We want a bedside companion robot for parents trying to get small children into a sleep routine. It's a coloured night light with a loudspeaker for stories and white noise, and a dot-matrix face that can look awake, wink and doze off. The face should be plain white when it's off. It should hear the child, react to a pat on the head, and make no noise of its own at night. We'll sell it at a middle price, so cost counts, but it can't look or feel cheap. Plan on 20,000 a year.

It lives on a crowded nightstand in a dry bedroom: keep it within 115 mm square and 125 mm tall, and under 400 g so a child can carry it. Small hands will lean on it, so it has to take 30 N straight down on top. No screws in sight, and nothing that gets too hot to touch. Power is 5 V over USB-C, rated 9 W, from a 3 A adapter that we'll supply. People will swap cables, so it must take any standard plug with a grip up to 12.5 x 6.5 mm. It goes on the home Wi-Fi, and parents need a way to pair and reset it that a child won't find. If it's unplugged for a weekend, call it two days, it should still know the time.

We do final assembly and test ourselves. Around us are the usual consumer-goods suppliers: machine shops, sheet metal and die casting, plastics and rubber moulders, printers, textile and foam converters, board assemblers, and catalogue houses for electrical parts and hardware.

## Design

**What the nightstand and the child ask for**

Three loads matter: a 30 N hand on the crown, a USB plug pushed and wrenched at the foot, and a finger on the reset. Power is the other limit. The peaks are 0.6 A for the night light, 0.15 A for the eyes, 0.75 A for audio, and up to 0.4 A for processor and radio, at most 1.9 A in all.

**A still body with a lively face**

A nodding head would add expression, but also motor noise beside a sleeping child and a gap for fingers. Light and sound do the acting, so nothing is driven.

The product becomes three tiers: a white hood with the face, a glowing body, and a flat foot. A front-facing speaker loses on space. Only 33 mm of body shows below the hood at the front, less than a 40 mm driver, which would also cast a dark disc on the night light. The driver therefore faces down and sounds out through the foot.

**Stacking it into 110 mm**

A plug grip 6.5 mm high must pass between base plate and body, which puts the body's underside at 10 mm. The speaker's chamber runs from 17 to 64 mm, the main board lies at 74 mm, and the microphone board at 101.7 mm, under the crown.

In plan, a core of 22.5 mm radius stands inside a ring of LEDs at 26 mm radius. The front wall is 12 mm beyond the LEDs' centres, to soften hot spots. That gives a body 90 by 80 mm, under a hood of 100 by 90 mm.

**A face that vanishes**

A small screen needs a window, which shows when it is dark. Instead, two fields of 7 by 7 white LEDs at 3.2 mm pitch shine through the hood's unbroken skin. The skin is thinned from 2.3 to 1 mm there.

A black grid gives each LED its own cell. A foam mask, 1.5 mm thick and squeezed to 1 mm, closes the gap to the skin. Its holes are 1.7 mm; I expect scatter to widen the dots to about 2.5 mm. The thin skin runs down to the hem, so the hood slides on over the mask and its 1 degree draft wedges the foam tight.

**Sound through the foot**

The core is an upturned cup of about 55 cm³ (π × 19.8² × 45 mm), or roughly 45 cm³ with the 4 ohm, 3 W driver inside. A foam gasket, squeezed by a third, seals driver and cup. Its ring is glass-filled PBT, because it carries that push for life.

Sound leaves through 24 slots in the collar, about 300 mm² (24 × 3.3 × 3.8), behind grey speaker cloth.

**Carrying a hand**

The hood rests on four hollow pillars of an inner frame, which sits on the core. The core stands, through the diffuser's floor, on the foot's four screw tubes.

A pad no wider than the collar, 52 mm square, would let a 30 N press tip the lamp from about 29 mm off centre (26 + 3.5 N × 26 / 30). The base plate therefore spreads to 98 × 88 mm under the body, with a pad of 94 × 84 mm. A press would have to be 52 mm to the side (47 × 33.5 / 30) or 47 mm to the front (42 × 33.5 / 30) to tip it, and the hood ends at 50 and 45 mm.

The plate is 2.3 mm thick over the pad and reaches 21 mm past the collar's underside at the sides. If a 50 mm strip bends there, the lamp leans by 33.5 × 21² / (3 × 9,500 × 50 × 2.3³ / 12) = 0.010. That moves the hand 0.9 mm outward at 91 mm, where the hood's rounded edge begins, and 2 mm are spare. At the back the plug's channel leaves 32 mm of such a strip at full thickness, but it reaches only 16 mm: 33.5 × 16² / (3 × 9,500 × 32 × 2.3³ / 12) = 0.009, no worse. A corner reaches 22 mm, on a wedge 44 mm wide at its root: 33.5 × 22² / (2 × 9,500 × 44 × 2.3³ / 12) = 0.019, or 1.7 mm of the 3.5 mm spare there. The stress is 6 × 33.5 × 22 / (44 × 2.3²) = 19 MPa, under a fifth of what PBT-GF30 stands. ABS would bend four times as far, and the lamp would tip.

The worst spot for the frame is the hood's corner, where one pillar takes 30 / 4 × (1 + 40/38 + 42/25) = 28 N. The pillar is 21 mm outside the frame's central hat. If only a 20 mm strip of the 2.3 mm floor carries it, the stress is 6 × 28 × 21 / (20 × 2.3²) = 33 MPa, about two thirds of what PC-ABS stands. The diffuser's rim lies 0.4 mm below that floor and helps once the floor bends that far.

**The plug and the hidden key**

The port board hangs from the speaker ring, so plug forces bypass the thin collar. Two toes stop its front edge. At USB-C's 20 N maximum insertion force they see a contact pressure of 20 / (2 × 1.4 × 0.6) = 12 MPa. A saddle over the socket takes a lift, and studs on the base plate take a push down.

Reset is a tongue moulded into the base plate, reached only with the lamp lifted. A short press starts pairing, a long one resets to factory settings. It moves 0.4 mm before touching the switch, so tolerances can't hold the switch down. Bending it 0.55 mm takes 2.6 N, and the switch 1.5 N: about 4 N.

**Materials and tools at 20,000 a year**

That volume pays for eight injection moulds, and each shapes its part:

- **Hood, diffuser and core** are PC, for light and toughness. The hood is fed under the crown. The melt runs ahead in the thicker walls beside the thin face, so weld lines there are to be checked in a flow study.
- **Frame** is PC-ABS, with one slide for the display's bosses.
- **Collar and eye grid** are ABS. The collar's slots are open to its rim, which saves slides.
- **Speaker ring and base plate** are PBT-GF30.

Pad, gasket and mask are die-cut, the touch foil is blanked, the microphone boots are moulded in silicone, and the cloth is formed. Speaker, connectors, switch, grommet and thread-forming screws are bought.

**Power, boards and leads**

There are five boards: port, light ring, display, main and top. The top board holds two microphones, a light sensor and the touch chip, whose spring finger meets copper foil in the crown.

With 4.75 V at the inlet and an estimated 0.33 ohm of path, 1.9 A leaves 4.75 − 0.63 = 4.1 V; the 3.3 V converter needs 3.5 V. A current-limited switch holds the light to 0.6 A, and a thermistor turns it off at about 70 °C, whatever the firmware does.

The clock is to run on a 0.22 F capacitor; neither is in the model's circuit yet. A coin cell lasts longer, but in a child's room it needs a secured compartment, and it wears out.

Five leads plug into the main board. The power lead climbs a lipped channel at the back of the core.

**Building and opening it**

1. Pass the power lead through the frame's window, then screw the light ring under the frame, and the frame on the core.
2. Fit speaker, gasketed ring and port board from below, with the power plug passed through the ring before that is screwed on, then the grommet round the speaker's lead.
3. Add display, grid and mask, then main board and top board, and plug in the leads.
4. Lower the hood and screw it on from below, up the pillars. The front seats are 4 mm higher than the rear ones, so it seats one way only.
5. Slide the diffuser up, add the foot, drive four long screws and stick on the pad.

Service runs backwards and costs a new pad. No lead is attached to hood, diffuser or foot.

**Check against the brief**

- **Size:** met, 100 × 90.3 × 110 mm against 115 × 115 × 125 mm.
- **Mass:** estimated at 360 g against 400 g, of which base plate and pad take 37 g; to be weighed.
- **30 N on top:** met by calculation over the whole hood. The wide base plate hides some glow, and a flat glass-filled moulding can warp, so its flatness is to be tested. A sideways push of 1.3 N at the top (3.5 × 42 / 110) still tips the lamp, so a fall from the nightstand must leave nothing sharp or loose; to be tested on the first mouldings.
- **9 W:** not yet shown; it depends on a limit in the firmware. Every peak together would take 9.5 W, so the processor holds the light to 0.45 A while the loudspeaker plays: 5 × (0.45 + 0.15 + 0.75 + 0.4) = 8.8 W; to be tested. That is under 3% below 9 W, so the light's limit must be set from measured currents.
- **Plug grip:** shown on nominal sizes only, with about 0.4 mm to the body above and 1.4 mm to the base plate, which has a channel under the plug; both gaps are thin, and are to be tested on the first mouldings. Before that, the tolerances of diffuser, core, speaker ring and socket have to be added up, and for the lower gap those of collar and base plate too.
- **Clock for two days:** open until clock chip and capacitor are chosen and added to the main board, then to be tested. Each volt the capacitor may lose supplies 1.3 µA for that time (0.22 / 172,800), which has to cover the chip and the leakage.
- **Plain face when off, crisp dots when on:** to be tested on a sample of the resin.
- **Touch temperature, loudness, hearing the child, feeling a pat and Wi-Fi range:** to be tested.
- **Silence:** no fan or motor; electrical whine to be tested.
- **Hidden screws, pairing and reset:** met, as the pad covers the last screws and the key is under the lamp; the key's force is to be tested.
- **Cost:** not costed. Eight moulds and five boards are the items to watch. Whether it looks and feels worth a middle price is to be judged on the first mouldings.

It isn't waterproof. Meshes protect the microphone holes, but a spilled glass can still get in. Whether it must survive that is an open question for the buyer.

design.py (build123d, millimetres) builds the pieces and their assembly, and ends with product, the parts list, where each made piece names the folder of its shop programs. Its other words: bodies: what moves as one, the first standing still; joins: how the copies of a body hold; joints: a tree, each at 0 in the pose drawn; flexible: thin and springy; followers: pushed along until they touch; cables: drawn only; order: each copy with the way it comes from, and how far; show: about six seconds of the product at work; limbs: a latch, tab or flap that bends as part of its piece; carries: the load of its use; yearly: how many are made in a year; spec: the ratings, loads, sizes and flows of such a product. Part 1 of 2:

FILE: design.py
"""Sleep habit companion robot: a bedside night light with a dot-matrix face and a loudspeaker. It has no driven axis."""
import functools
import math

from build123d import *


# The shells share one origin: on the table, on the centre line. Names ending in _Z are heights above the table.
SHELL = 2.3  # main walls: hood, diffuser, the speaker's chamber and the frame's floor
WALL = 2  # other walls
RIB = 1.2
DRAFT = 1
LEAST_DRAFT = 0.5
BORE_DRAFT = 0.6
PLAY = 0.2  # a side, between mouldings
FIT = 2 * PLAY  # on a diameter
LEAD_IN = 0.4
BLEND = 0.6  # inside corners

# Hood
HOOD_W = 100
HOOD_D = 90
HOOD_CORNER = 21
HOOD_EDGE = 19
TOP_Z = 110
HEM_FRONT_Z = 44
HEM_SIDE_Z = 53.5
HEM_R = ((HOOD_W / 2) ** 2 + (HEM_SIDE_Z - HEM_FRONT_Z) ** 2) / (2 * (HEM_SIDE_Z - HEM_FRONT_Z))
CROWN_Z = TOP_Z - SHELL
FACE_WALL = 1  # the skin that the eyes shine through
FACE_W, FACE_TOP_Z, FACE_BLEND = 56.4, 85, 3
HOOD_SCREWS, HOOD_BOSS, HOOD_PILOT_Z = (76, 50), 5.3, 106.4  # pattern, and the bosses that hang from the crown
HOOD_SEATS_Z = (99, 95)  # the front bosses end higher than the rear ones, so that the hood seats one way only
MIC_X, MIC_HOLE = 22, 1

# Eyes: two fields of dots, lit from behind the unbroken face
EYE_Z = 71
EYE_X = 16
DOT_PITCH = 3.2
DOT_D = 2.5
DOT_SPREAD = 0.4  # a side, as the light crosses the skin
DOTS = 7  # rows and columns of a field, lit or not

# Diffuser, the glowing body
BODY_W = 90
BODY_D = 80
BODY_CORNER = 16
BODY_EDGE = 14
BODY_Z = 10
BODY_FLOOR_Z = BODY_Z + WALL
RIM_GAP = 0.4  # under the frame's floor, which a heavy hand bends down on the rim

# Foot
COLLAR_W = 62
COLLAR_CORNER = 13
COLLAR_EDGE = 4.5
COLLAR_DRAFT = 3
COLLAR_Z = 3.3
COLLAR_RIM_Z = BODY_Z - PLAY  # the body stands on the screws' tubes, not on the slotted rim
COLLAR_WALL, COLLAR_OPENING = 1.8, 42
CLOTH, CLOTH_HEM = 0.5, 6  # thickness, and how far it wraps under the collar
COLLAR_FLOOR_Z = COLLAR_Z + CLOTH + COLLAR_WALL
SLOT_W, SLOT_Z, SLOT_PITCH, SLOT_FIRST, SLOTS = 3.5, 6, 5, 4.5, 4  # sound slots behind the cloth, open to the rim, on either side of a wide post
SLOT_ANGLES = (0, 180, 270)
BASE_W, BASE_D = 98, 88  # spreads out under the body, so that a hand on the hood's edge doesn't tip the lamp
BASE_CORNER = 20
BASE_EDGE = 0.5
BASE_Z = 0.5
BASE_TOP_Z = COLLAR_Z
BASE_FLOOR_Z = 2.1  # under the port board and the plug's grip, and the top of the reset key's tongue
PLUG_WAY = 18  # width of the channel under the plug's grip
PAD_W, PAD_D, PAD_T = 94, 84, 1
FOOT_SCREWS = 40  # square pattern
FOOT_SEAT_Z, FOOT_BOSS_Z = 3.3, 4.8
FOOT_HEAD_ROOM, FOOT_BOSS, FOOT_CUP, FOOT_TUBE, FOOT_SPIGOT = 5.4, 7.5, 10.6, 7.6, 5  # diameters
FOOT_KEY_AT, FOOT_KEY, FOOT_KEY_Z = (-10, -23.5), 3, 15  # a post of the base plate that passes collar and diffuser one way only

# Port board, which hangs from the speaker ring into the back of the foot
PANEL_W, PANEL_IN_Y, PANEL_OUT_Y = 32, 28, 29.2
PORT_W, PORT_FRONT_Y, PORT_REAR_Y, PORT_TOP_Z = 28.4, 13.6, 27.8, 5.1
BAY_W = PORT_W + 3 * PLAY
PORT_SCREWS, PORT_BOSS = [(-10.5, 17), (10.5, 17)], 5.4
PORT_STOP_X, PORT_STOP_Y = 11.5, 12.2  # toes in front of the board take the push of the plug
PORT_PROPS, PORT_PROP = [(-8, 25.5), (8, 25.5), (-6, 15), (6, 15)], 2.4  # studs of the base plate under both ends of the board
PORT_WIRES_Y = 18.8
SADDLE_W, SADDLE_WALL, SADDLE_Y, SADDLE_IN_Y = 13, 1.5, 21.5, 27.4  # stands on the board round the socket
SILL_Z = PORT_TOP_Z - 2 * PLAY  # the collar's sill stays clear of saddle and socket, even when the board is bent down on its studs
USB_SHELL, USB_MOUTH, USB_TONGUE, USB_LONG = (8.94, 3.26), (8.34, 2.56), (6.69, 0.7), 6.8  # USB Type-C receptacle
USB_DEEP = 6.2  # USB Type-C receptacle
USB_OPENING = (9.2, 3.5)  # for USB Type-C; a grip of 12.5 x 6.5 clears base plate and body
USB_Y = 29  # the mouth
PORT_Z = PORT_TOP_Z + USB_SHELL[1] / 2

# Reset key: a tongue of the base plate, rooted on the centre line, that a finger presses from below
KEY_Y, KEY_W, KEY_HEAD, KEY_SLIT = 15.9, 6, 4.4, 1
KEY_T = BASE_FLOOR_Z - PAD_T
KEY_WINDOW = 14  # in the pad, for the fingertip
SWITCH_BODY, SWITCH_STEM, SWITCH_OUT, SWITCH_TRAVEL = (3, 2.5, 1.2), 1.5, 0.4, 0.15  # Omron B3U-1000P

# Core, the speaker's sealed chamber
MOUTH_Z, CORE_TOP_Z = 17, 64
SPEAKER_SEAT = 40.4
CORE_R = SPEAKER_SEAT / 2 + SHELL
SEAT_RIBS, SEAT_RIB_R, SEAT_RIB = 6, 18.6, 1
CORE_BOSS, CORE_BOSS_Z = 7.6, 24.5
CORE_SCREWS = 20  # square pattern
CORE_PEG, CORE_PEG_Y = 3, -14  # clocks the frame
CHANNEL_W, CHANNEL_Y, CHANNEL_TOP_Z = 4.8, 26.5, 48  # for the power lead
CHANNEL_SLIT, CHANNEL_LIP = 2.4, 2  # lips keep the lead in; its cores go in one by one
GROMMET_HOLE, GROMMET_NECK, GROMMET_BORE, GROMMET_D, GROMMET_BARB, GROMMET_LIP = 8, 8.6, 2.2, 11, 9.6, 1.5  # the hole passes the speaker's plug
SLEEVE_D, SLEEVE_L, SLEEVE_PITCH, SPEAKER_WIRE = 2.8, 8, 1.2, 1  # fills the gaps beside the two wires; it and the hole squeeze the grommet by a fifth
SPEAKER_D, SPEAKER_H, SPEAKER_RIM, SPEAKER_RIM_H = 40, 18, 2.5, 2.5
SPEAKER_TRAY, SPEAKER_MAGNET, SPEAKER_VENT, SPEAKER_SHEET = 9, 27, 3.5, 0.5
TAG_X, TAG_PITCH, TAG_BOARD = -15.6, 4, (3.4, 9, 1)  # the speaker's terminals
GASKET_D, GASKET_BORE, GASKET_T = 45, 35, 1.5  # squeezed by a third
RING_TOP_Z, RING_T, RING_SEAT_Z, SNOUT_Z, SNOUT_D, SNOUT_BORE = 16, 3, 14, 11, 35, 32
RING_SCREW_R, RING_SCREW_ANGLES, RING_LUG, RING_POCKET = 26, (0, 110, 180, 270), 8.4, 0.5  # the uneven pattern fits one way only

# Frame
LIP = 1  # its skirt shows this far under the hem
FRAME_Z = 54  # underside of the floor
DECK_Z = FRAME_Z + SHELL
FRAME_PLAY = 0.25  # in the hood
GATE_W, GATE_VESTIGE = 4, 0.5  # its gate, on the deck's rear edge, and the most that trimming leaves of it
PILLAR_D, PILLAR_BORE, PILLAR_SOCKET = 9.8, 6.6, 1.5  # under the hood's bosses; the bore passes a PH1 driver with a 5 mm shank
WINDOW = (10, 5.4)  # passes a plug
POWER_Y = 25.2  # where the power lead rises
POST_D, POST_BORE, POST_HEAD = 6.2, 3.6, 7  # under the main board
TOWER_X, TOWER_Y, TOWER_D, TOWER_BORE, FIN_X = 35, 9, 7.6, 4.6, 40.4  # under the top board
STAND_W, STAND_GAP, STAND_TOP_Z, GUSSET = 14, 4, 83, 4.5  # behind the display
LEDGE_X, LEDGE_H, LEDGE_BACK = 30, 5, 3  # under the display's corners

# Boards
THIN_BOARD, BOARD_HOLE, BOARD_CORNER = 1, 2.2, 2
LIGHT_D, LIGHT_BORE, LIGHT_LED_R, LIGHT_LEDS = 68, 44.4, 26, 12
LIGHT_SCREW_R, LIGHT_SCREW_ANGLES, LIGHT_WIRES_X = 30.8, (0, 120, 240), -30.8
WIRE_PITCH = 2.4  # of the light ring's soldered lead
DISPLAY_W, DISPLAY_H, DISPLAY_Y = 64, 28, -39  # DISPLAY_Y is its lit side
DISPLAY_SCREWS = [(0, -8), (0, 8)]
GRID_W, GRID_H, GRID_SEAT, GRID_POCKET = FACE_W, 26.6, 1.4, (8, 24)
GRID_PEGS, GRID_PEG, PEG_HOLE = [(-18.1, 12), (18.1, -12)], 1.5, 1.8
GRID_CELL = 2.3
MASK_T, MASK_SQUEEZE = 1.5, 0.5
MAIN_W, MAIN_D, MAIN_T, MAIN_Y, MAIN_Z = 65, 50, 1.6, -3, 74
MAIN_SCREWS = (57, 42)  # pattern
TOP_BOARD_W, TOP_BOARD_D, TOP_T, TOP_BOARD_Z, FIN_NOTCH = 80, 14, 1.6, CROWN_Z - 6, 1.4
BOOT_D, BOOT_BORE, BOOT_SQUEEZE, BOOT_SOCKET, BOOT_GRIP = 6, 2, 1.1, 2, 0.5  # squeezed by a fifth
MESH_D, MESH_T = 5, 0.2  # between each boot and its sound hole
FOIL_W, FOIL_D, FOIL_T, FOIL_Y, FOIL_TAB = 44, 22, 0.1, -9, 8

# Parts on the boards; places are in each board's own frame
PH = dict(pitch=2, ends=3.9, width=4.5, height=6, mated=8, wall=0.5)  # JST PH
ZH = dict(pitch=1.5, ends=3, width=3.5, height=4.5, mated=5.6, wall=0.4)  # JST ZH
PLUG_GRIP = 0.06  # a plug is this much longer than its shroud's pocket
POWER_AT, LIGHT_AT, SPEAKER_AT, SENSOR_AT = (-28.5, 2), (-28.5, -10), (28.5, 3), (28.5, -9)
FLAT_X, FLAT_MAIN_Y, FLAT_DISPLAY_Y = -17.6, -24, 9.4  # mouths of the flat cable's sockets
FLAT_SOCKET, FLAT_WAYS, FLAT_PITCH, FLAT_T = (6.1, 5.6, 2), 6, 0.5, 0.3  # Hirose FH12-6S
TOP_SOCKET_AT, FINGER_AT = (9, 0), (-1.5, -3.5)
FINGER, FINGER_T = (5, 2.5), 0.1  # the spring finger's foot and strip
FINGER_H = 4.6  # 5.5 when free and pressed down by 1.2, but drawn only 0.3 into the foil

# Thread-forming screws; the drafted pilot holes average 0.8 d, and 0.85 d in PC and glass-filled plastic, which would crack
SCREW_D, SCREW_L, PILOT, PC_PILOT, CLEAR, HEAD_ROOM, BOSS = 2, 8, 1.65, 1.75, 2.3, 4.4, 5
LONG_D, LONG_L, LONG_PILOT, LONG_CLEAR = 2.6, 16, 2.3, 2.9

UP = (Align.CENTER, Align.CENTER, Align.MIN)


def slope(degrees):
    return math.tan(math.radians(degrees))


def corners(width, depth, y=0):
    return [(sx * width / 2, y + sy * depth / 2) for sy in (-1, 1) for sx in (-1, 1)]


def around(radius, angles):
    return [(radius * math.cos(math.radians(a)), radius * math.sin(math.radians(a))) for a in angles]


def hood_inset(z):
    """How far the hood's draft has drawn its wall in at this height."""
    return (z - HEM_SIDE_Z) * slope(DRAFT)


def face_y(z, depth=0):
    return -HOOD_D / 2 + hood_inset(z) + depth


def side_x(z):
    """The inside of the hood's side wall."""
    return HOOD_W / 2 - SHELL - hood_inset(z)


FOOT_SPOTS = corners(FOOT_SCREWS, FOOT_SCREWS)
CORE_SPOTS = corners(CORE_SCREWS, CORE_SCREWS)
RING_SPOTS = around(RING_SCREW_R, RING_SCREW_ANGLES)
LIGHT_SPOTS = around(LIGHT_SCREW_R, LIGHT_SCREW_ANGLES)
HOOD_SPOTS = corners(*HOOD_SCREWS)
HOOD_SEATS = list(zip((HOOD_SPOTS[:2], HOOD_SPOTS[2:]), HOOD_SEATS_Z))
MAIN_SPOTS = corners(*MAIN_SCREWS, MAIN_Y)
MAIN_SCREWED, MAIN_PEGGED = MAIN_SPOTS[1:3], MAIN_SPOTS[::3]
TOWER_SPOTS = [(-TOWER_X, TOWER_Y), (TOWER_X, TOWER_Y)]
MIC_SPOTS = [(-MIC_X, TOWER_Y), (MIC_X, TOWER_Y)]
DOT_SPOTS = [(side * EYE_X + (i - DOTS // 2) * DOT_PITCH, (DOTS // 2 - j) * DOT_PITCH) for side in (-1, 1) for j in range(DOTS) for i in range(DOTS)]
GRID_DEEP = DISPLAY_Y - face_y(EYE_Z, FACE_WALL + MASK_T - MASK_SQUEEZE)
STAND_Y = DISPLAY_Y + THIN_BOARD + STAND_GAP
FRAME_X = side_x(DECK_Z) - FRAME_PLAY
PORT_UNDER_Z = PORT_TOP_Z - THIN_BOARD
KEY_TIP_Y = KEY_Y + KEY_HEAD / 2 + PLAY
KEY_IDLE = PORT_UNDER_Z - SWITCH_BODY[2] - SWITCH_OUT - BASE_FLOOR_Z  # so that no tolerance holds the switch down
KEY_SWING = round(math.degrees((KEY_IDLE + SWITCH_TRAVEL) / (KEY_Y + SWITCH_STEM / 2)), 1)
BOOT_H = CROWN_Z - MESH_T - TOP_BOARD_Z - TOP_T + BOOT_SQUEEZE


# ---- Features that several pieces share

def level(z, down=False):
    return Plane((0, 0, z), x_dir=(1, 0, 0), z_dir=(0, 0, -1 if down else 1))


def tub(width, depth, corner, rim_z, end_z, edge, draft):
    """A drafted block with round corners that narrows from its rim to its end, where the edge is rounded."""
    with BuildPart() as block:
        with BuildSketch(level(rim_z, end_z < rim_z)):
            RectangleRounded(width, depth, corner)
        extrude(amount=abs(end_z - rim_z), taper=draft)
        if edge:
            fillet(block.edges().group_by(Axis.Z)[0 if end_z < rim_z else -1], edge)
    return block.part


def pins(spots, d, root_z, tip_z, draft=DRAFT, mode=Mode.ADD, lead=0, blend=0):
    """Drafted bosses or cored holes, d across at the root. lead chamfers a boss's tip or a hole's mouth; blend rounds a boss's root or a hole's floor."""
    length = abs(tip_z - root_z)
    root, tip = d / 2, d / 2 - length * slope(draft)
    if not lead:
        flank = [(root, 0), (tip, length)]
    elif mode == Mode.ADD:
        flank = [(root, 0), (tip, length - lead), (tip - lead, length)]
    else:
        flank = [(root + lead, 0), (root, lead), (tip, length)]
    way = math.copysign(1, tip_z - root_z)
    pin = turned([(0, root_z), *[(r, root_z + way * z) for r, z in flank], (0, tip_z)])
    with Locations(*spots):
        add(pin, mode=mode)
    if blend:
        r, z = (root, root_z) if mode == Mode.ADD else (tip, tip_z)
        rims = [e for e in edges().filter_by(GeomType.CIRCLE) if math.isclose(e.radius, r, abs_tol=0.001)]
        fillet([e for e in rims if any(math.dist(e.arc_center, (x, y, z)) < 0.001 for x, y in spots)], blend)


def pilots(spots, mouth_z, floor_z, d=PILOT):
    pins(spots, d, mouth_z, floor_z, BORE_DRAFT, Mode.SUBTRACT, LEAD_IN)


def turned(profile):
    """A body of revolution from (radius, z) corners."""
    with BuildPart() as body:
        with BuildSketch(Plane.XZ):
            with BuildLine():
                Polyline(*profile, close=True)
            make_face()
        revolve(axis=Axis.Z)
    return body.part


def blade(profile, thickness, draft=LEAST_DRAFT):
    """A rib in the XZ plane from (x, z) corners, this thick at its lowest point and thinning upward."""
    low, high = min(z for _, z in profile), max(z for _, z in profile)
    half, thin = thickness / 2, thickness / 2 - (high - low) * slope(draft)
    with BuildPart() as rib:
        with BuildSketch(Plane.XZ):
            with BuildLine():
                Polyline(*profile, close=True)
            make_face()
        extrude(amount=max(half, thin) + 1, both=True)
        with BuildSketch(Plane.YZ):
            with BuildLine():
                Polyline((-half, low), (half, low), (thin, high), (-thin, high), close=True)
            make_face()
        extrude(amount=HOOD_W, both=True, mode=Mode.INTERSECT)
    return rib.part


# ---- The skin

@functools.cache
def above_hem(drop=0):
    """All that lies above the hem's arc."""
    return Solid.make_cylinder(HEM_R, 2 * HOOD_D, Plane((0, -HOOD_D, HEM_FRONT_Z - drop + HEM_R), x_dir=(0, 0, 1), z_dir=(0, 1, 0)))


@functools.cache
def hood_skin(inset=0):
    rim_z = HEM_FRONT_Z - WALL
    less = inset + hood_inset(rim_z)
    return tub(HOOD_W - 2 * less, HOOD_D - 2 * less, HOOD_CORNER - less, rim_z, TOP_Z - inset, HOOD_EDGE - inset, DRAFT)


@functools.cache
def body_skin(inset=0, floor_z=None):
    rim_z = FRAME_Z - RIM_GAP
    less = inset - (rim_z - BODY_Z) * slope(LEAST_DRAFT)
    return tub(BODY_W - 2 * less, BODY_D - 2 * less, BODY_CORNER - less, rim_z, floor_z or BODY_Z + inset, BODY_EDGE - inset, LEAST_DRAFT)


@functools.cache
def collar_skin(inset=0):
    return tub(COLLAR_W - 2 * inset, COLLAR_W - 2 * inset, COLLAR_CORNER - inset, BODY_Z, COLLAR_Z + inset, COLLAR_EDGE - inset, COLLAR_DRAFT)


# ---- Head

def hood_relief(width, top_z, wall):
    """Thins the hood's front from inside to this wall, from top_z down to the hem, with sloping edges."""
    floor = Plane((0, face_y(top_z, wall), top_z), x_dir=(1, 0, 0), z_dir=(0, 1, -slope(DRAFT)))
    with BuildPart() as relief:
        for depth in (0, SHELL):
            spread = depth * FACE_BLEND / (SHELL - FACE_WALL)
            with BuildSketch(floor.offset(depth)):
                with Locations((0, -spread)):
                    Rectangle(width + 2 * spread, TOP_Z / 2 + spread, align=(Align.CENTER, Align.MIN))
        loft(ruled=True)
    return relief.part


def make_hood():
    with BuildPart() as hood:
        add(hood_skin())
        add(hood_skin(SHELL), mode=Mode.SUBTRACT)
        # The thin skin over the eyes runs out at the hem, so that the hood slides down over the mask, and its draft wedges the mask tight
        add(hood_relief(FACE_W, FACE_TOP_Z, FACE_WALL), mode=Mode.SUBTRACT)
        # A pocket inside the back clears the vestige of the frame's gate
        add(hood_relief(2 * GATE_W, DECK_Z + WALL, SHELL - GATE_VESTIGE), rotation=(0, 0, 180), mode=Mode.SUBTRACT)
        # Bosses for the frame's screws
        with BuildPart(mode=Mode.PRIVATE) as bosses:
            for spots, seat_z in HOOD_SEATS:
                pins(spots, HOOD_BOSS, TOP_Z, seat_z, LEAST_DRAFT)
            add(hood_skin(SHELL / 2), mode=Mode.INTERSECT)
        add(bosses.part)
        fillet([e for e in hood.edges(Select.NEW) if e.center().Z > max(HOOD_SEATS_Z) + WALL], LEAD_IN)
        for spots, seat_z in HOOD_SEATS:
            pins(spots, PC_PILOT, seat_z, HOOD_PILOT_Z, BORE_DRAFT, Mode.SUBTRACT, LEAD_IN / 2, LEAD_IN)
        # Sockets for the microphone boots, and their sound holes
        pins(MIC_SPOTS, BOOT_D - BOOT_GRIP + 2 * RIB, CROWN_Z, CROWN_Z - BOOT_SOCKET, blend=BLEND)
        pins(MIC_SPOTS, BOOT_D - BOOT_GRIP, CROWN_Z - BOOT_SOCKET, CROWN_Z, 0, Mode.SUBTRACT, LEAD_IN / 2)
        pins(MIC_SPOTS, MIC_HOLE, CROWN_Z, TOP_Z, 0, Mode.SUBTRACT)
        add(above_hem(), mode=Mode.INTERSECT)
    return hood.part


def display_plane(y):
    """Upright, facing the front, with its origin between the eyes."""
    return Plane((0, y, EYE_Z), x_dir=(1, 0, 0), z_dir=(0, -1, 0))


def make_frame():
    skirt_z, hat_z = HEM_FRONT_Z - LIP - 1, CORE_TOP_Z + WALL
    less = HOOD_W / 2 - FRAME_X
    front = -HOOD_D / 2 + less
    with BuildPart() as frame:
        # Floor and skirt; the skirt fills the gap between hood and body
        add(tub(HOOD_W - 2 * less, HOOD_D - 2 * less, HOOD_CORNER - less, DECK_Z, skirt_z, 0, DRAFT))
        for z in (DECK_Z, skirt_z):  # it follows the hood's thin face
            y, back = front - (SHELL - FACE_WALL) + (DECK_Z - z) * slope(DRAFT), 2 * (SHELL - FACE_WALL)
            with BuildSketch(level(z)):
                with BuildLine():
                    Polyline((-FACE_W / 2, y), (FACE_W / 2, y), (FACE_W / 2 + 2 * FACE_BLEND, y + back), (-FACE_W / 2 - 2 * FACE_BLEND, y + back), close=True)
                make_face()
        loft(ruled=True)
        more = PLAY + (2 * FRAME_Z - BODY_Z - skirt_z) * slope(LEAST_DRAFT)
        add(tub(BODY_W + 2 * more, BODY_D + 2 * more, BODY_CORNER + more, skirt_z, FRAME_Z, BLEND, LEAST_DRAFT), mode=Mode.SUBTRACT)
        add(above_hem(LIP), mode=Mode.INTERSECT)
        # Hollow pillars, up which the hood's screws are driven, with sockets for its bosses
        for spots, seat_z in HOOD_SEATS:
            pins(spots, PILLAR_D, DECK_Z, seat_z + PILLAR_SOCKET, BORE_DRAFT, blend=BLEND)
            pins(spots, HOOD_BOSS + PLAY, seat_z + PILLAR_SOCKET, seat_z, mode=Mode.SUBTRACT, lead=2 * LEAD_IN)
            pins(spots, PILLAR_BORE, FRAME_Z, seat_z - WALL, BORE_DRAFT, Mode.SUBTRACT, LEAD_IN)
            pins(spots, CLEAR, seat_z - WALL, seat_z, 0, Mode.SUBTRACT, LEAD_IN / 2)
        # The hat that sits on the core
        hat = 2 * (CORE_R - (FRAME_Z - MOUTH_Z) * slope(DRAFT) + PLAY)
        pins([(0, 0)], hat + 2 * WALL, DECK_Z, hat_z, lead=1, blend=BLEND)
        pins([(0, 0)], hat, FRAME_Z, CORE_TOP_Z, mode=Mode.SUBTRACT, lead=LEAD_IN, blend=BLEND)
        pins(CORE_SPOTS, CLEAR, CORE_TOP_Z, hat_z, 0, Mode.SUBTRACT)
        pins([(0, CORE_PEG_Y)], CORE_PEG + FIT, CORE_TOP_Z, hat_z, 0, Mode.SUBTRACT, LEAD_IN)
        pins([(0, 0)], GROMMET_D + 1, CORE_TOP_Z, hat_z, mode=Mode.SUBTRACT)
        # Windows for the power lead and the light ring's lead
        with BuildSketch(level(FRAME_Z)):
            with Locations((0, hat / 2 + WALL + PLAY + WINDOW[1] / 2), Pos(LIGHT_WIRES_X, 0) * Rot(Z=90)):
                RectangleRounded(*WINDOW, 1)
        extrude(amount=SHELL + BLEND, mode=Mode.SUBTRACT)
        # Bosses for the light ring
        pins(LIGHT_SPOTS, BOSS, DECK_Z, FRAME_Z + SCREW_L + 1, blend=BLEND)
        pilots(LIGHT_SPOTS, FRAME_Z, FRAME_Z + SCREW_L - PLAY)
        # Hollow posts for the main board, two of them with pegs, and towers for the top board, whose fins locate it
        pins(MAIN_SPOTS, POST_D, DECK_Z, MAIN_Z, blend=BLEND)
        pins(TOWER_SPOTS, TOWER_D, DECK_Z, TOP_BOARD_Z, blend=BLEND)
        fin_z, fin_in = TOP_BOARD_Z + TOP_T, TOP_BOARD_W / 2 - FIN_NOTCH + PLAY
        fin = blade([(TOWER_X, DECK_Z), (FIN_X + GUSSET / 2, DECK_Z), (FIN_X - LEAD_IN, fin_z), (fin_in, fin_z), (fin_in, TOP_BOARD_Z), (TOWER_X, TOP_BOARD_Z)], RIB + (fin_z - DECK_Z) * slope(LEAST_DRAFT) * 1.5)
        with Locations(Pos(0, TOWER_Y), Pos(0, TOWER_Y) * Rot(Z=180)):
            add(fin)
        for spots, bore, top_z in ((MAIN_SCREWED, POST_BORE, MAIN_Z), (TOWER_SPOTS, TOWER_BORE, TOP_BOARD_Z)):
            pins(spots, bore, FRAME_Z, top_z - POST_HEAD, mode=Mode.SUBTRACT)
            pilots(spots, top_z, top_z - POST_HEAD)
        pins(MAIN_PEGGED, POST_BORE, FRAME_Z, MAIN_Z - WALL, mode=Mode.SUBTRACT)
        pins(MAIN_PEGGED, BOARD_HOLE - PLAY, MAIN_Z, MAIN_Z + MAIN_T + 1, lead=LEAD_IN)
        # The display's stand, its gussets, and ledges under the board's corners
        stand = blade([(STAND_Y, DECK_Z), (STAND_Y + WALL, DECK_Z), (STAND_Y + WALL - 0.3, STAND_TOP_Z), (STAND_Y, STAND_TOP_Z)], STAND_W)
        gusset = blade([(STAND_Y + 1, DECK_Z), (STAND_Y + WALL + GUSSET, DECK_Z), (STAND_Y + 1, STAND_TOP_Z - WALL)], RIB + 0.3)
        back, seat_z = DISPLAY_Y + THIN_BOARD, EYE_Z - DISPLAY_H / 2 - LEAD_IN
        ledge = blade([(DISPLAY_Y, DECK_Z), (back + LEDGE_BACK, DECK_Z), (back + 1.2, DECK_Z + LEDGE_H), (back + 0.1, DECK_Z + LEDGE_H), (back, seat_z), (DISPLAY_Y, seat_z)], RIB)
        for rib, places in ((stand, [0]), (gusset, [-STAND_W / 3, STAND_W / 3]), (ledge, [-LEDGE_X, LEDGE_X])):
            with Locations(*[Pos(x, 0) * Rot(Z=90) for x in places]):
                add(rib)
        with Locations(display_plane(STAND_Y)):
            pins(DISPLAY_SCREWS, BOSS, 0, STAND_GAP)
            pilots(DISPLAY_SCREWS, STAND_GAP, -WALL)
    return frame.part


def make_eye_grid():
    """Its back lies on z = 0."""
    high = GRID_DEEP + GRID_H / 2 * slope(DRAFT) + 0.1
    with BuildPart() as grid:
        add(tub(GRID_W, GRID_H, BOARD_CORNER, 0, high, 0, DRAFT))
        split(bisect_by=Plane((0, 0, GRID_DEEP), z_dir=(0, slope(DRAFT), 1)), keep=Keep.BOTTOM)
        pins(DOT_SPOTS, GRID_CELL, high, 0, mode=Mode.SUBTRACT)
        pins(DISPLAY_SCREWS, CLEAR, GRID_SEAT, 0, 0, Mode.SUBTRACT)
        add(tub(*GRID_POCKET, 1, high, GRID_SEAT, BLEND, DRAFT), mode=Mode.SUBTRACT)
        pins(GRID_PEGS, GRID_PEG, 0, -THIN_BOARD - LEAD_IN, 0, lead=LEAD_IN / 2)
    return grid.part


def make_eye_mask():
    """Soft black foam with a white film on its face, drawn at its free thickness. It carries each cell right up to the skin, and hides the grid and its screws."""
    with BuildPart() as mask:
        with BuildSketch():
            RectangleRounded(GRID_W - LEAD_IN, GRID_H - LEAD_IN, BOARD_CORNER)
            with Locations(*DOT_SPOTS):
                Circle(DOT_D / 2 - DOT_SPREAD, mode=Mode.SUBTRACT)
        extrude(amount=MASK_T)
    return mask.part


def make_microphone_boot():
    """Drawn at its free length, with a lip that the board squeezes."""
    bore, outside = BOOT_BORE / 2, BOOT_D / 2
    with BuildPart() as boot:
        add(turned([(bore, 0), (bore + 0.8, 0), (outside, 1.5), (outside, BOOT_H - LEAD_IN), (outside - LEAD_IN, BOOT_H), (bore, BOOT_H)]))
    return boot.part


def make_touch_electrode():
    """Copper foil in the crown, with a tab for the spring finger."""
    with BuildPart() as foil:
        with BuildSketch() as outline:
            Rectangle(FOIL_W, FOIL_D)
            with Locations((FINGER_AT[0], FOIL_D / 2)):
                Rectangle(FOIL_TAB, 2 * FOIL_TAB)
            fillet(outline.vertices(), BOARD_CORNER)
        extrude(amount=FOIL_T)
    return foil.part


# ---- Body

def make_diffuser():
    with BuildPart() as diffuser:
        seat = COLLAR_W - 2 * CLOTH  # a flat seat over the collar
        add(tub(seat, seat, COLLAR_CORNER - CLOTH, BODY_FLOOR_Z, BODY_Z, 0, COLLAR_DRAFT))
        with Locations(Pos(0, PANEL_OUT_Y, BODY_Z) * Rot(X=-COLLAR_DRAFT)):  # it stops at the port panel, clear of the plug's grip
            Box(COLLAR_W, GUSSET, 2 * GUSSET, align=(Align.CENTER, Align.MIN, Align.CENTER), mode=Mode.SUBTRACT)
        add(body_skin())
        add(body_skin(SHELL, BODY_FLOOR_Z), mode=Mode.SUBTRACT)
        chamfer(diffuser.faces().sort_by(Axis.Z)[-1].outer_wire().edges(), LEAD_IN)
        # The opening passes the port board and fits the speaker ring one way only; holes for the foot's spigots and its post
        with BuildSketch(level(BODY_Z)):
            Circle(SNOUT_D / 2 + PLAY)
            RectangleRounded(BAY_W, PORT_REAR_Y + 1.5 * PLAY, 1, align=(Align.CENTER, Align.MIN))
            RectangleRounded(SADDLE_W + FIT, PANEL_OUT_Y + PLAY, 0.5, align=(Align.CENTER, Align.MIN))
        extrude(amount=2 * WALL, mode=Mode.SUBTRACT)
        pins(FOOT_SPOTS, FOOT_SPIGOT + FIT, BODY_Z, BODY_FLOOR_Z, 0, Mode.SUBTRACT, LEAD_IN / 2)
        pins([FOOT_KEY_AT], FOOT_KEY + FIT, BODY_Z, BODY_FLOOR_Z, 0, Mode.SUBTRACT, LEAD_IN)
    return diffuser.part


def make_core():
    """An upturned cup that the speaker closes from below."""
    inside, ceiling_z, seat_z = SPEAKER_SEAT / 2, CORE_TOP_Z - WALL, MOUTH_Z + SPEAKER_RIM_H
    with BuildPart() as core:
        pins([(0, 0)], 2 * CORE_R, MOUTH_Z, CORE_TOP_Z, lead=1)
        # Lugs and bosses for the long screws and for the speaker ring
        for spots, d, foot_z, pilot in ((FOOT_SPOTS, CORE_BOSS, BODY_FLOOR_Z, LONG_PILOT), (RING_SPOTS, BOSS, RING_TOP_Z - RING_POCKET, PC_PILOT)):
            reach, places = math.hypot(*spots[0]), [Rot(Z=math.degrees(math.atan2(y, x))) for x, y in spots]
            web = blade([(inside, MOUTH_Z), (reach, MOUTH_Z), (reach, CORE_BOSS_Z - 0.5), (inside, CORE_BOSS_Z + reach - CORE_R)], RIB + PLAY)
            with Locations(*places):
                add(web)
                with Locations(((inside + reach) / 2, 0, MOUTH_Z)):
                    Box(reach - inside, d - 1, WALL, align=UP)
            pins(spots, d, MOUTH_Z, CORE_BOSS_Z)
            pins(spots, d, MOUTH_Z, foot_z, lead=LEAD_IN / 2)
            pilots(spots, foot_z, CORE_BOSS_Z - RIB, pilot)
        # The power lead's channel
        thick, back, lip_z = RIB + 0.4, CHANNEL_Y + CHANNEL_LIP, CHANNEL_TOP_Z - GUSSET
        lean, lip_w = (lip_z - MOUTH_Z) * slope(BORE_DRAFT), (CHANNEL_W - CHANNEL_SLIT) / 2 + thick
        cheek = blade([(inside, MOUTH_Z), (back, MOUTH_Z), (back - lean, lip_z), (CHANNEL_Y, lip_z), (inside, CHANNEL_TOP_Z)], thick)
        lip = blade([(CHANNEL_Y, MOUTH_Z), (back, MOUTH_Z), (back - lean, lip_z), (CHANNEL_Y + lean, lip_z)], lip_w)
        for rib, pitch in ((cheek, CHANNEL_W + thick), (lip, CHANNEL_SLIT + lip_w)):
            with Locations(*[Pos(side * pitch / 2, 0) * Rot(Z=90) for side in (-1, 1)]):
                add(rib)
        # The chamber, and the ribs on which the speaker's rim stops
        pins([(0, 0)], SPEAKER_SEAT, MOUTH_Z, ceiling_z, mode=Mode.SUBTRACT, lead=LEAD_IN, blend=BLEND)
        lean = (ceiling_z - seat_z) * slope(DRAFT)
        rib = blade([(SEAT_RIB_R, seat_z), (inside + 0.5, seat_z), (inside + 0.5 - lean, ceiling_z), (SEAT_RIB_R - lean, ceiling_z)], SEAT_RIB, -LEAST_DRAFT)
        with PolarLocations(0, SEAT_RIBS):
            add(rib)
        # Blind bosses for the frame, its peg, and the speaker lead's exit
        pins(CORE_SPOTS, BOSS, ceiling_z, CORE_TOP_Z - SCREW_L - 0.5, blend=BLEND)
        pilots(CORE_SPOTS, CORE_TOP_Z, CORE_TOP_Z - SCREW_L + 1, PC_PILOT)
        pins([(0, CORE_PEG_Y)], CORE_PEG, CORE_TOP_Z, CORE_TOP_Z + WALL, lead=LEAD_IN)
        pins([(0, 0)], GROMMET_HOLE, ceiling_z, CORE_TOP_Z, 0, Mode.SUBTRACT)
    return core.part


def make_speaker_ring():
    """Presses the gasket on the speaker's rim and the core's mouth. Its snout leads the sound into the foot, and its apron carries the port board."""
    under_z, apron_w, apron_y, inside_w = RING_TOP_Z - RING_T, BAY_W - FIT, PORT_REAR_Y + PLAY / 2, SADDLE_W - 2 * SADDLE_WALL
    with BuildPart() as ring:
        # The apron's skirt runs on from the snout, and with it closes the diffuser's floor
        with Locations((0, apron_y / 2)):
            add(tub(apron_w, apron_y, 1, RING_TOP_Z, SNOUT_Z, LEAD_IN, LEAST_DRAFT))
            add(tub(apron_w - 2 * RIB, apron_y - 2 * RIB, 0.5, SNOUT_Z, under_z, 0, DRAFT), mode=Mode.SUBTRACT)
        with BuildSketch(level(RING_TOP_Z, down=True)):
            Circle(GASKET_D / 2 + PLAY)
        extrude(amount=RING_T, taper=DRAFT)
        with Locations(*[Rot(Z=a) * Pos(RING_SCREW_R - RING_LUG / 2, 0) for a in RING_SCREW_ANGLES if not 0 < a < 180]):
            add(tub(2 * RING_LUG, RING_LUG, RING_LUG / 2 - 1, RING_TOP_Z, under_z, 0, DRAFT))
        pins([(0, 0)], SNOUT_D, under_z, SNOUT_Z, lead=LEAD_IN)
        # The saddle frames the socket and stops under the core's lips; the power plug passes its window
        with Locations((0, (SADDLE_Y + PANEL_OUT_Y) / 2)):
            add(tub(SADDLE_W, PANEL_OUT_Y - SADDLE_Y, 0.5, RING_TOP_Z, PORT_TOP_Z, 0, LEAST_DRAFT))
        with Locations((0, SADDLE_IN_Y, RING_TOP_Z)):
            Box(inside_w, RIB, MOUTH_Z - RING_TOP_Z, align=(Align.CENTER, Align.MIN, Align.MIN))
        for from_y, top_z in ((SNOUT_D / 2 + PLAY, RING_SEAT_Z), (GASKET_D / 2 + LEAD_IN, RING_TOP_Z)):
            with Locations((0, (from_y + SADDLE_IN_Y) / 2)):
                add(tub(inside_w, SADDLE_IN_Y - from_y, 0.5, PORT_TOP_Z, top_z, 0, LEAST_DRAFT), mode=Mode.SUBTRACT)
        with BuildSketch(Plane.XZ.offset(-PANEL_OUT_Y)):
            with Locations((0, PORT_Z)):
                opening = Trapezoid(USB_OPENING[0] + PLAY, USB_OPENING[1], 90 - DRAFT)
            fillet(opening.vertices().group_by(Axis.Y)[-1], 1.3)
        extrude(amount=GUSSET, mode=Mode.SUBTRACT)
        # Bosses for the port board, each with a toe in front of its edge
        pins(PORT_SCREWS, PORT_BOSS, under_z, PORT_TOP_Z)
        boss_y, toe_y = PORT_SCREWS[0][1], PORT_FRONT_Y - PLAY / 2
        toe = blade([(PORT_STOP_Y, under_z), (PORT_STOP_Y + PLAY, PORT_UNDER_Z), (toe_y - PLAY, PORT_UNDER_Z), (toe_y, PORT_UNDER_Z + LEAD_IN), (toe_y, PORT_TOP_Z), (boss_y, PORT_TOP_Z), (boss_y, under_z)],
                    RIB + PLAY, -LEAST_DRAFT)
        with Locations(*[Pos(side * PORT_STOP_X, 0) * Rot(Z=90) for side in (-1, 1)]):
            add(toe)
        pilots(PORT_SCREWS, PORT_TOP_Z, RING_SEAT_Z, PC_PILOT)
        pins([(0, 0)], SNOUT_BORE, RING_TOP_Z, SNOUT_Z, mode=Mode.SUBTRACT, lead=(GASKET_BORE - SNOUT_BORE) / 2)
        pins(RING_SPOTS, BOSS + FIT, RING_TOP_Z, RING_TOP_Z - RING_POCKET, mode=Mode.SUBTRACT)
        pins(RING_SPOTS, HEAD_ROOM, SNOUT_Z, RING_SEAT_Z, mode=Mode.SUBTRACT)
        pins(RING_SPOTS, CLEAR, RING_TOP_Z, RING_SEAT_Z, 0, Mode.SUBTRACT)
    return ring.part


def make_speaker_gasket():
    """Self-adhesive EVA foam, drawn at its free thickness."""
    with BuildPart() as gasket:
        with BuildSketch():
            Circle(GASKET_D / 2)
            Circle(GASKET_BORE / 2, mode=Mode.SUBTRACT)
        extrude(amount=GASKET_T)
    return gasket.part


# ---- Foot

@functools.cache
def collar_room():
    """The collar's inside, with the sound slots and the notch for the port's saddle, all open to the rim."""
    reach = COLLAR_W / 2 - GUSSET
    slot = blade([(reach, SLOT_Z), (COLLAR_W / 2, SLOT_Z), (COLLAR_W / 2, BODY_Z), (reach, BODY_Z)], SLOT_W - PLAY, -DRAFT)
    notch = blade([(reach, SILL_Z), (COLLAR_W / 2, SILL_Z), (COLLAR_W / 2, BODY_Z), (reach, BODY_Z)], SADDLE_W + PLAY, -DRAFT)
    with BuildPart() as room:
        add(collar_skin(CLOTH + COLLAR_WALL))
        with Locations((0, PORT_WIRES_Y, COLLAR_FLOOR_Z)):
            Box(BAY_W, PANEL_OUT_Y - PORT_WIRES_Y, BODY_Z - COLLAR_FLOOR_Z, align=(Align.CENTER, Align.MIN, Align.MIN))
        with Locations(Pos(0, PANEL_IN_Y, COLLAR_FLOOR_Z) * Rot(X=-BORE_DRAFT)):
            Box(COLLAR_W, GUSSET, 2 * BODY_Z, align=(Align.CENTER, Align.MIN, Align.CENTER), mode=Mode.SUBTRACT)
        with Locations(*[Rot(Z=angle) * Pos(0, side * (SLOT_FIRST + k * SLOT_PITCH)) for angle in SLOT_ANGLES for side in (-1, 1) for k in range(SLOTS)]):
            add(slot)
        with Locations(Rot(Z=90)):
            add(notch)
    return room.part


@functools.cache
def collar_body():
    with BuildPart() as body:
        add(collar_skin(CLOTH))
        # The flat port panel at the back, whose ends stand on the base plate; it leans like the other sides, as the mould's halves shut on each other in its notch
        with Locations((0, PANEL_OUT_Y)):
            add(tub(PANEL_W, 2 * GUSSET, 0.5, BODY_Z, COLLAR_Z, 0, DRAFT))
        split(bisect_by=Plane((0, PANEL_OUT_Y, SILL_Z), z_dir=(0, -1, slope(COLLAR_DRAFT))))
        split(bisect_by=level(COLLAR_RIM_Z, down=True))
    return body.part


def make_collar():
    under_z, cup_z, tube_r = COLLAR_Z + CLOTH, FOOT_BOSS_Z + COLLAR_WALL, math.hypot(*FOOT_SPOTS[0])
    corner_r = math.sqrt(2) * (COLLAR_W / 2 - COLLAR_CORNER) + COLLAR_CORNER - CLOTH - COLLAR_WALL
    with BuildPart() as collar:
        add(collar_body())
        add(collar_room(), mode=Mode.SUBTRACT)
        # Cups over the base plate's bosses, with tubes and spigots for the long screws, each tied to its corner
        pins(FOOT_SPOTS, FOOT_CUP, COLLAR_FLOOR_Z, cup_z)
        pins(FOOT_SPOTS, FOOT_TUBE, cup_z, BODY_Z, blend=BLEND)
        pins(FOOT_SPOTS, FOOT_SPIGOT, BODY_Z, BODY_FLOOR_Z - LEAD_IN, lead=LEAD_IN / 2)
        tie = blade([(tube_r, COLLAR_FLOOR_Z), (corner_r, COLLAR_FLOOR_Z), (corner_r + COLLAR_WALL / 2, COLLAR_RIM_Z - LEAD_IN), (tube_r, COLLAR_RIM_Z - LEAD_IN)], COLLAR_WALL)
        with PolarLocations(0, 4, 45):
            add(tie)
        pins(FOOT_SPOTS, FOOT_BOSS + FIT, under_z, FOOT_BOSS_Z, mode=Mode.SUBTRACT, lead=LEAD_IN / 2)
        pins(FOOT_SPOTS, FOOT_TUBE - 2 * COLLAR_WALL, FOOT_BOSS_Z, BODY_Z - COLLAR_WALL, mode=Mode.SUBTRACT)
        pins(FOOT_SPOTS, LONG_CLEAR + PLAY, BODY_FLOOR_Z, FOOT_BOSS_Z, BORE_DRAFT, Mode.SUBTRACT)
        # The floor is open under the speaker and the port board, and has a hole for the base plate's post
        with BuildSketch(level(COLLAR_Z)):
            Circle(COLLAR_OPENING / 2)
            Rectangle(BAY_W, PANEL_IN_Y, align=(Align.CENTER, Align.MIN))
        extrude(amount=COLLAR_FLOOR_Z - COLLAR_Z, mode=Mode.SUBTRACT)
        pins([FOOT_KEY_AT], FOOT_KEY + FIT, under_z, COLLAR_FLOOR_Z, 0, Mode.SUBTRACT, LEAD_IN)
    return collar.part


def make_collar_cloth():
    """Speaker cloth; the base plate covers its lower edge, and its ends stop at the port panel."""
    with BuildPart() as cloth:
        add(collar_skin())
        add(collar_skin(CLOTH), mode=Mode.SUBTRACT)
        with BuildSketch():
            RectangleRounded(COLLAR_W - 2 * CLOTH_HEM, COLLAR_W - 2 * CLOTH_HEM, COLLAR_CORNER - CLOTH_HEM)
            Rectangle(PANEL_W, COLLAR_W, align=(Align.CENTER, Align.MIN))
        extrude(amount=BODY_Z, mode=Mode.SUBTRACT)
        split(bisect_by=Plane.XZ.offset(-PANEL_OUT_Y))
    return cloth.part


def make_base_plate():
    with BuildPart() as base:
        add(tub(BASE_W, BASE_D, BASE_CORNER, BASE_TOP_Z, BASE_Z, BASE_EDGE, DRAFT))
        fillet(base.edges().group_by(Axis.Z)[-1], BASE_EDGE)
        # Recess for the pad
        add(tub(PAD_W + 2 * PLAY, PAD_D + 2 * PLAY, BASE_CORNER - (BASE_W - PAD_W) / 2 + PLAY, BASE_Z, PAD_T, 0, DRAFT), mode=Mode.SUBTRACT)
        # Under the port board: room for its leads, its screws' heads and the key, and studs that take a wrench on the plug
        with BuildSketch(level(BASE_FLOOR_Z)):
            Rectangle(KEY_W + 2 * KEY_SLIT, KEY_TIP_Y, align=(Align.CENTER, Align.MIN))
            with Locations((0, PORT_STOP_Y)):
                RectangleRounded(BAY_W, SADDLE_Y - PORT_STOP_Y, 2, align=(Align.CENTER, Align.MIN))
            with Locations((0, PANEL_OUT_Y)):  # the channel under the plug's grip, out to the back edge
                Rectangle(PLUG_WAY, BASE_D, align=(Align.CENTER, Align.MIN))
        extrude(amount=WALL, mode=Mode.SUBTRACT)
        pins(PORT_PROPS, PORT_PROP, BASE_FLOOR_Z, PORT_UNDER_Z - PLAY)
        # The reset key: a thin tongue, cut free on three sides, with its head no lower than the rim
        with BuildSketch(level(PAD_T)):
            Rectangle(KEY_W + 2 * KEY_SLIT, KEY_TIP_Y + KEY_SLIT, align=(Align.CENTER, Align.MIN))
            Rectangle(KEY_W, KEY_TIP_Y, align=(Align.CENTER, Align.MIN), mode=Mode.SUBTRACT)
        extrude(amount=KEY_T, mode=Mode.SUBTRACT)
        pins([(0, KEY_Y)], KEY_HEAD, PAD_T, BASE_Z, lead=LEAD_IN / 2)
        pins([FOOT_KEY_AT], FOOT_KEY, COLLAR_Z, FOOT_KEY_Z, BORE_DRAFT, lead=LEAD_IN, blend=LEAD_IN)
        # Counterbored bosses for the long screws
        pins(FOOT_SPOTS, FOOT_BOSS, COLLAR_Z, FOOT_BOSS_Z, lead=LEAD_IN / 2)
        pins(FOOT_SPOTS, FOOT_HEAD_ROOM, PAD_T, FOOT_SEAT_Z, mode=Mode.SUBTRACT)
        pins(FOOT_SPOTS, LONG_CLEAR, FOOT_SEAT_Z, FOOT_BOSS_Z, 0, Mode.SUBTRACT)
    return base.part


def make_foot_pad():
    """Self-adhesive; it hides the long screws."""
    with BuildPart() as pad:
        with BuildSketch():
            RectangleRounded(PAD_W, PAD_D, BASE_CORNER - (BASE_W - PAD_W) / 2)
            with Locations((0, -KEY_SLIT)):  # the window round the reset key
                RectangleRounded(KEY_WINDOW, KEY_SLIT + KEY_Y + KEY_WINDOW / 2, KEY_W / 2, align=(Align.CENTER, Align.MIN), mode=Mode.SUBTRACT)
        extrude(amount=PAD_T)
    return pad.part



def make_port_board():
    with BuildPart() as board:
        with BuildSketch():
            with Locations((0, PORT_FRONT_Y)):
                RectangleRounded(PORT_W, PORT_REAR_Y - PORT_FRONT_Y, 1, align=(Align.CENTER, Align.MIN))
            with Locations(*PORT_SCREWS):
                Circle(BOARD_HOLE / 2, mode=Mode.SUBTRACT)
        extrude(amount=THIN_BOARD)
    return board.part


def make_light_ring():
    with BuildPart() as board:
        with BuildSketch():
            Circle(LIGHT_D / 2)
            Circle(LIGHT_BORE / 2, mode=Mode.SUBTRACT)
            RectangleRounded(CHANNEL_W, CHANNEL_Y, 1, align=(Align.CENTER, Align.MIN), mode=Mode.SUBTRACT)
            with Locations(*LIGHT_SPOTS):
                Circle(BOARD_HOLE / 2, mode=Mode.SUBTRACT)
        extrude(amount=THIN_BOARD)
    return board.part


def make_display_board():
    with BuildPart() as board:
        with BuildSketch():
            RectangleRounded(DISPLAY_W, DISPLAY_H, 1)
            with Locations(*DISPLAY_SCREWS):
                Circle(BOARD_HOLE / 2, mode=Mode.SUBTRACT)
            with Locations(*GRID_PEGS):
                Circle(PEG_HOLE / 2, mode=Mode.SUBTRACT)
        extrude(amount=THIN_BOARD)
    return board.part


def make_main_board():
    with BuildPart() as board:
        with BuildSketch():
            RectangleRounded(MAIN_W, MAIN_D, BOARD_CORNER)
            with Locations(*corners(*MAIN_SCREWS)):
                Circle(BOARD_HOLE / 2, mode=Mode.SUBTRACT)
            with Locations(*[(x, y - MAIN_Y) for x, y in TOWER_SPOTS]):  # the towers guide it down to its posts
                Circle(TOWER_D / 2 + PLAY / 2, mode=Mode.SUBTRACT)
        extrude(amount=MAIN_T)
    return board.part


def make_top_board():
    with BuildPart() as board:
        with BuildSketch():
            RectangleRounded(TOP_BOARD_W, TOP_BOARD_D, BOARD_CORNER)
            with GridLocations(2 * TOWER_X, 0, 2, 1):
                Circle(BOARD_HOLE / 2, mode=Mode.SUBTRACT)
            with GridLocations(TOP_BOARD_W, 0, 2, 1):
                RectangleRounded(2 * FIN_NOTCH, RIB + PLAY, 0.5, mode=Mode.SUBTRACT)
        extrude(amount=TOP_T)
    return board.part



def make_screw(d, length):
    """Thread-forming pan head screw with a cross recess."""
    head, high = 0.95 * d, 0.83 * d
    with BuildPart() as screw:
        add(turned([(0, -length), (0.1 * d, -length), (d / 2, 0.8 * d - length), (d / 2, 0), (head, 0), (head, 0.48 * d), (0.65 * d, high), (0, high)]))
        with Locations(Pos(Z=high), Pos(Z=high) * Rot(Z=90)):
            Box(d, 0.25 * d, high, mode=Mode.SUBTRACT)
    return screw.part


def make_speaker_basket():
    """The rim's front lies on z = 0 and the magnet points up."""
    rim, floor = SPEAKER_D / 2 - SPEAKER_RIM, SPEAKER_MAGNET / 2
    with BuildPart() as basket:
        add(turned([(rim, 0), (SPEAKER_D / 2, 0), (SPEAKER_D / 2, SPEAKER_RIM_H), (rim + SPEAKER_SHEET, SPEAKER_RIM_H), (floor, SPEAKER_TRAY), (floor, SPEAKER_H - 1),
                    (floor - 1, SPEAKER_H), (0, SPEAKER_H), (0, SPEAKER_TRAY - SPEAKER_SHEET), (floor - PLAY, SPEAKER_TRAY - SPEAKER_SHEET), (rim, SPEAKER_RIM_H - PLAY)]))
        pins(around((rim + floor + SPEAKER_SHEET) / 2, range(30, 360, 60)), SPEAKER_VENT, SPEAKER_RIM_H, SPEAKER_TRAY, 0, Mode.SUBTRACT)
    return basket.part


def make_speaker_cone():
    rim, coil, roll, paper = SPEAKER_D / 2 - SPEAKER_RIM, SPEAKER_D / 6, SPEAKER_D / 12, 0.25
    with BuildPart() as cone:
        with BuildSketch(Plane.XZ):
            with BuildLine():
                for z in (1.5, 1.5 + paper):  # surround, cone and dust cap
                    ThreePointArc((rim, z), (rim - roll / 2, z - 0.8), (rim - roll, z))
                    Line((rim - roll, z), (coil, z + 4))
                    RadiusArc((coil, z + 4), (0, z + 2), 2 * coil)
                Line((rim, 1.5), (rim, 1.5 + paper))
                Line((0, 3.5), (0, 3.5 + paper))
            make_face()
        revolve(axis=Axis.Z)
    return cone.part


def make_speaker_terminals():
    with BuildPart() as terminals:
        with Locations((TAG_X, 0, SPEAKER_TRAY)):
            Box(TAG_BOARD[0] + 2, *TAG_BOARD[1:], align=UP)
        pins([(0, 0)], SPEAKER_MAGNET, SPEAKER_TRAY, SPEAKER_H, 0, Mode.SUBTRACT)
        pins([(TAG_X, -TAG_PITCH / 2), (TAG_X, TAG_PITCH / 2)], 2, SPEAKER_TRAY + TAG_BOARD[2], SPEAKER_TRAY + TAG_BOARD[2] + 0.3, 0)
    return terminals.part

def make_grommet():
    """Slit on one side, so that it goes round the lead; the hole presses the slit shut, and it isn't drawn"""
    bore, neck, barb, lip = GROMMET_BORE / 2, GROMMET_NECK / 2, GROMMET_BARB / 2, GROMMET_D / 2
    with BuildPart() as grommet:
        add(turned([(bore, -GROMMET_LIP), (neck - 0.5, -GROMMET_LIP), (barb, -0.5), (barb, 0), (neck, 0), (neck, WALL), (lip, WALL), (lip, WALL + 1), (lip - 0.5, WALL + GROMMET_LIP), (bore, WALL + GROMMET_LIP)]))
    return grommet.part


def make_lead_sleeve():
    """As it is once shrunk on the speaker's wires, with its lining melted round them."""
    with BuildPart() as sleeve:
        Cylinder(SLEEVE_D / 2, SLEEVE_L)
        with GridLocations(0, SLEEVE_PITCH, 1, 2):
            Hole(SPEAKER_WIRE / 2)
    return sleeve.part


def make_usb_socket():
    """The mouth lies on y = 0 and faces +y."""
    mouth = Plane.XZ.shift_origin((0, 0, USB_SHELL[1] / 2))
    with BuildPart() as socket:
        with BuildSketch(mouth):
            RectangleRounded(*USB_SHELL, 1.3)
        extrude(amount=USB_LONG)
        with BuildSketch(mouth):
            RectangleRounded(*USB_MOUTH, 1.1)
        extrude(amount=USB_DEEP, mode=Mode.SUBTRACT)
        with BuildSketch(mouth.offset(USB_DEEP)):
            Rectangle(*USB_TONGUE)
        extrude(amount=1.5 - USB_DEEP)
    return socket.part


def make_microphone_mesh():
    with BuildPart() as mesh:
        Cylinder(MESH_D / 2, MESH_T, align=UP)
    return mesh.part


def make_switch_body():
    with BuildPart() as body:
        Box(*SWITCH_BODY, align=UP)
        pins([(0, 0)], SWITCH_STEM + 0.1, SWITCH_BODY[2], SWITCH_BODY[2] / 2 - 2 * SWITCH_TRAVEL, 0, Mode.SUBTRACT)
    return body.part


def make_switch_button():
    with BuildPart() as button:
        pins([(0, 0)], SWITCH_STEM, SWITCH_BODY[2] / 2, SWITCH_BODY[2] + SWITCH_OUT, 0)
    return button.part


def shroud_length(series, ways):
    return series["pitch"] * (ways - 1) + series["ends"]


def plug_section(series, ways, grip=0):
    """The plug's body with its key."""
    with BuildSketch() as section:
        Rectangle(shroud_length(series, ways) - 2 * series["wall"] + grip, series["width"] - 2 * series["wall"])
        Rectangle(series["pitch"], series["width"] / 2, align=(Align.CENTER, Align.MIN))
    return section.sketch


def make_socket(series, ways):
    with BuildPart() as socket:
        Box(shroud_length(series, ways), series["width"], series["height"], align=UP)
        with BuildSketch(level(1.5)):
            add(plug_section(series, ways))
        extrude(amount=series["height"], mode=Mode.SUBTRACT)
    return socket.part


def make_plug(series, ways):
    """Drawn as it sits in its socket."""
    with BuildPart() as plug:
        with BuildSketch(level(1.5)):
            add(plug_section(series, ways, PLUG_GRIP))
        extrude(amount=series["height"] - 1.5)
        with Locations((0, 0, series["height"])):
            Box(shroud_length(series, ways), series["width"] - 2 * series["wall"], series["mated"] - series["height"], align=UP)
        with Locations((0, 0, series["mated"])), GridLocations(series["pitch"], 0, ways, 1):
            Box(0.7 * series["pitch"], 0.8 * series["pitch"], 2, mode=Mode.SUBTRACT)
    return plug.part


def make_flat_socket():
    """The mouth lies on y = 0 and faces -y."""
    with BuildPart() as socket:
        Box(*FLAT_SOCKET, align=(Align.CENTER, Align.MIN, Align.MIN))
        with Locations((0, 0, FLAT_SOCKET[2] / 2)):
            Box((FLAT_WAYS + 1) * FLAT_PITCH, FLAT_SOCKET[1], FLAT_T + 0.1, mode=Mode.SUBTRACT)
    return socket.part


def make_spring_finger():
    """A Z of strip that the foil presses down."""
    half, high = FINGER[0] / 2, FINGER_H
    with BuildPart() as finger:
        with BuildSketch(Plane.XZ):
            with BuildLine():
                FilletPolyline((-half, FINGER_T / 2), (half + 1, FINGER_T / 2), (-half - 1, high - FINGER_T / 2), (half / 2, high - FINGER_T / 2), radius=0.5)
                offset(amount=FINGER_T / 2)
            make_face()
        extrude(amount=FINGER[1] / 2, both=True)
    return finger.part



BEND_R = 4
UNDER_MAIN_Z = MAIN_Z - 4
RISER_X = 37  # leads rise here, beside the main board
POWER_WIRE, POWER_WAYS, POWER_LOOP = 0.9, 5, 12  # the loop is the slack for plugging in the port board, drawn up from above before the hood goes on
LIGHT_WAYS = 4
SPEAKER_BOW = (9, 50)  # slack in the chamber, by which the sleeve is lifted out to take the grommet
SENSOR_LOOP_Z = (97, 88)  # an S of slack between the two boards


def wire(d, colour, *path, radius=BEND_R):
    """A cable along straight runs that are joined by bends of this radius."""
    path = [Vector(p) for p in path]
    runs = [(b - a).normalized() for a, b in zip(path, path[1:])]
    stations = [(path[0], runs[0])]
    for corner, before, after in zip(path[1:], runs, runs[1:]):
        reach = radius * slope(before.get_angle(after) / 2)
        stations += [(corner - before * reach, before), (corner + after * reach, after)]
    stations.append((path[-1], runs[-1]))
    return {"d": d, "finish": f"{colour} plastic", "through": [["case", [round(v, 2) for v in at], [round(v, 3) for v in way]] for at, way in stations]}


def over_the_edge(socket, series, across, from_z, loop=1):
    """The last runs of a wire: up beside the main board, over, and down into its plug."""
    x, y, top_z = socket[0], MAIN_Y + socket[1] + across * series["pitch"], MAIN_Z + MAIN_T + series["mated"]
    riser = math.copysign(RISER_X, x)
    return (riser, y, from_z), (riser, y, top_z + BEND_R + loop), (x, y, top_z + BEND_R + loop), (x, y, top_z - 1)


def power_wire(k, colour):
    pin_x, x, plug_z, bend = k * ZH["pitch"], k * CHANNEL_W / POWER_WAYS, PORT_TOP_Z + ZH["mated"], 3 * POWER_WIRE
    return wire(POWER_WIRE, colour, (pin_x, PORT_WIRES_Y, plug_z - 1), (pin_x, PORT_WIRES_Y, plug_z + bend), (x, POWER_Y, plug_z + bend),
                (x, POWER_Y, UNDER_MAIN_Z), *over_the_edge(POWER_AT, ZH, -k, UNDER_MAIN_Z, POWER_LOOP), radius=bend)


def light_wire(k, colour):
    return wire(1, colour, (LIGHT_WIRES_X, k * WIRE_PITCH, FRAME_Z), (LIGHT_WIRES_X, k * WIRE_PITCH, DECK_Z + BEND_R), *over_the_edge(LIGHT_AT, ZH, k, CORE_TOP_Z + WALL))


def speaker_wire(k, colour):
    tag_z = MOUTH_Z + SPEAKER_TRAY + TAG_BOARD[2] + 0.3
    bow_x, bow_z = SPEAKER_BOW
    return wire(SPEAKER_WIRE, colour, (TAG_X, k * TAG_PITCH, tag_z), (TAG_X, k * TAG_PITCH, tag_z + SPEAKER_H - GUSSET), (bow_x, k * TAG_PITCH, tag_z + SPEAKER_H - GUSSET),
                (bow_x, k * TAG_PITCH, bow_z), (0, k * SLEEVE_PITCH, bow_z), (0, k * SLEEVE_PITCH, UNDER_MAIN_Z + 0.5), *over_the_edge(SPEAKER_AT, PH, k, UNDER_MAIN_Z + 0.5))


def sensor_wire(k, colour):
    low, high = (SENSOR_AT[0], MAIN_Y + SENSOR_AT[1] + k * ZH["pitch"]), (TOP_SOCKET_AT[0] + k * ZH["pitch"], TOWER_Y + TOP_SOCKET_AT[1])
    low_z, high_z, turn = MAIN_Z + MAIN_T + ZH["mated"], TOP_BOARD_Z - ZH["mated"], (high[0], low[1])
    crest_z, sag_z = SENSOR_LOOP_Z
    return wire(0.8, colour, (*low, low_z - 1), (*low, crest_z), (*turn, crest_z), (*turn, sag_z), (*high, sag_z), (*high, high_z + 1))
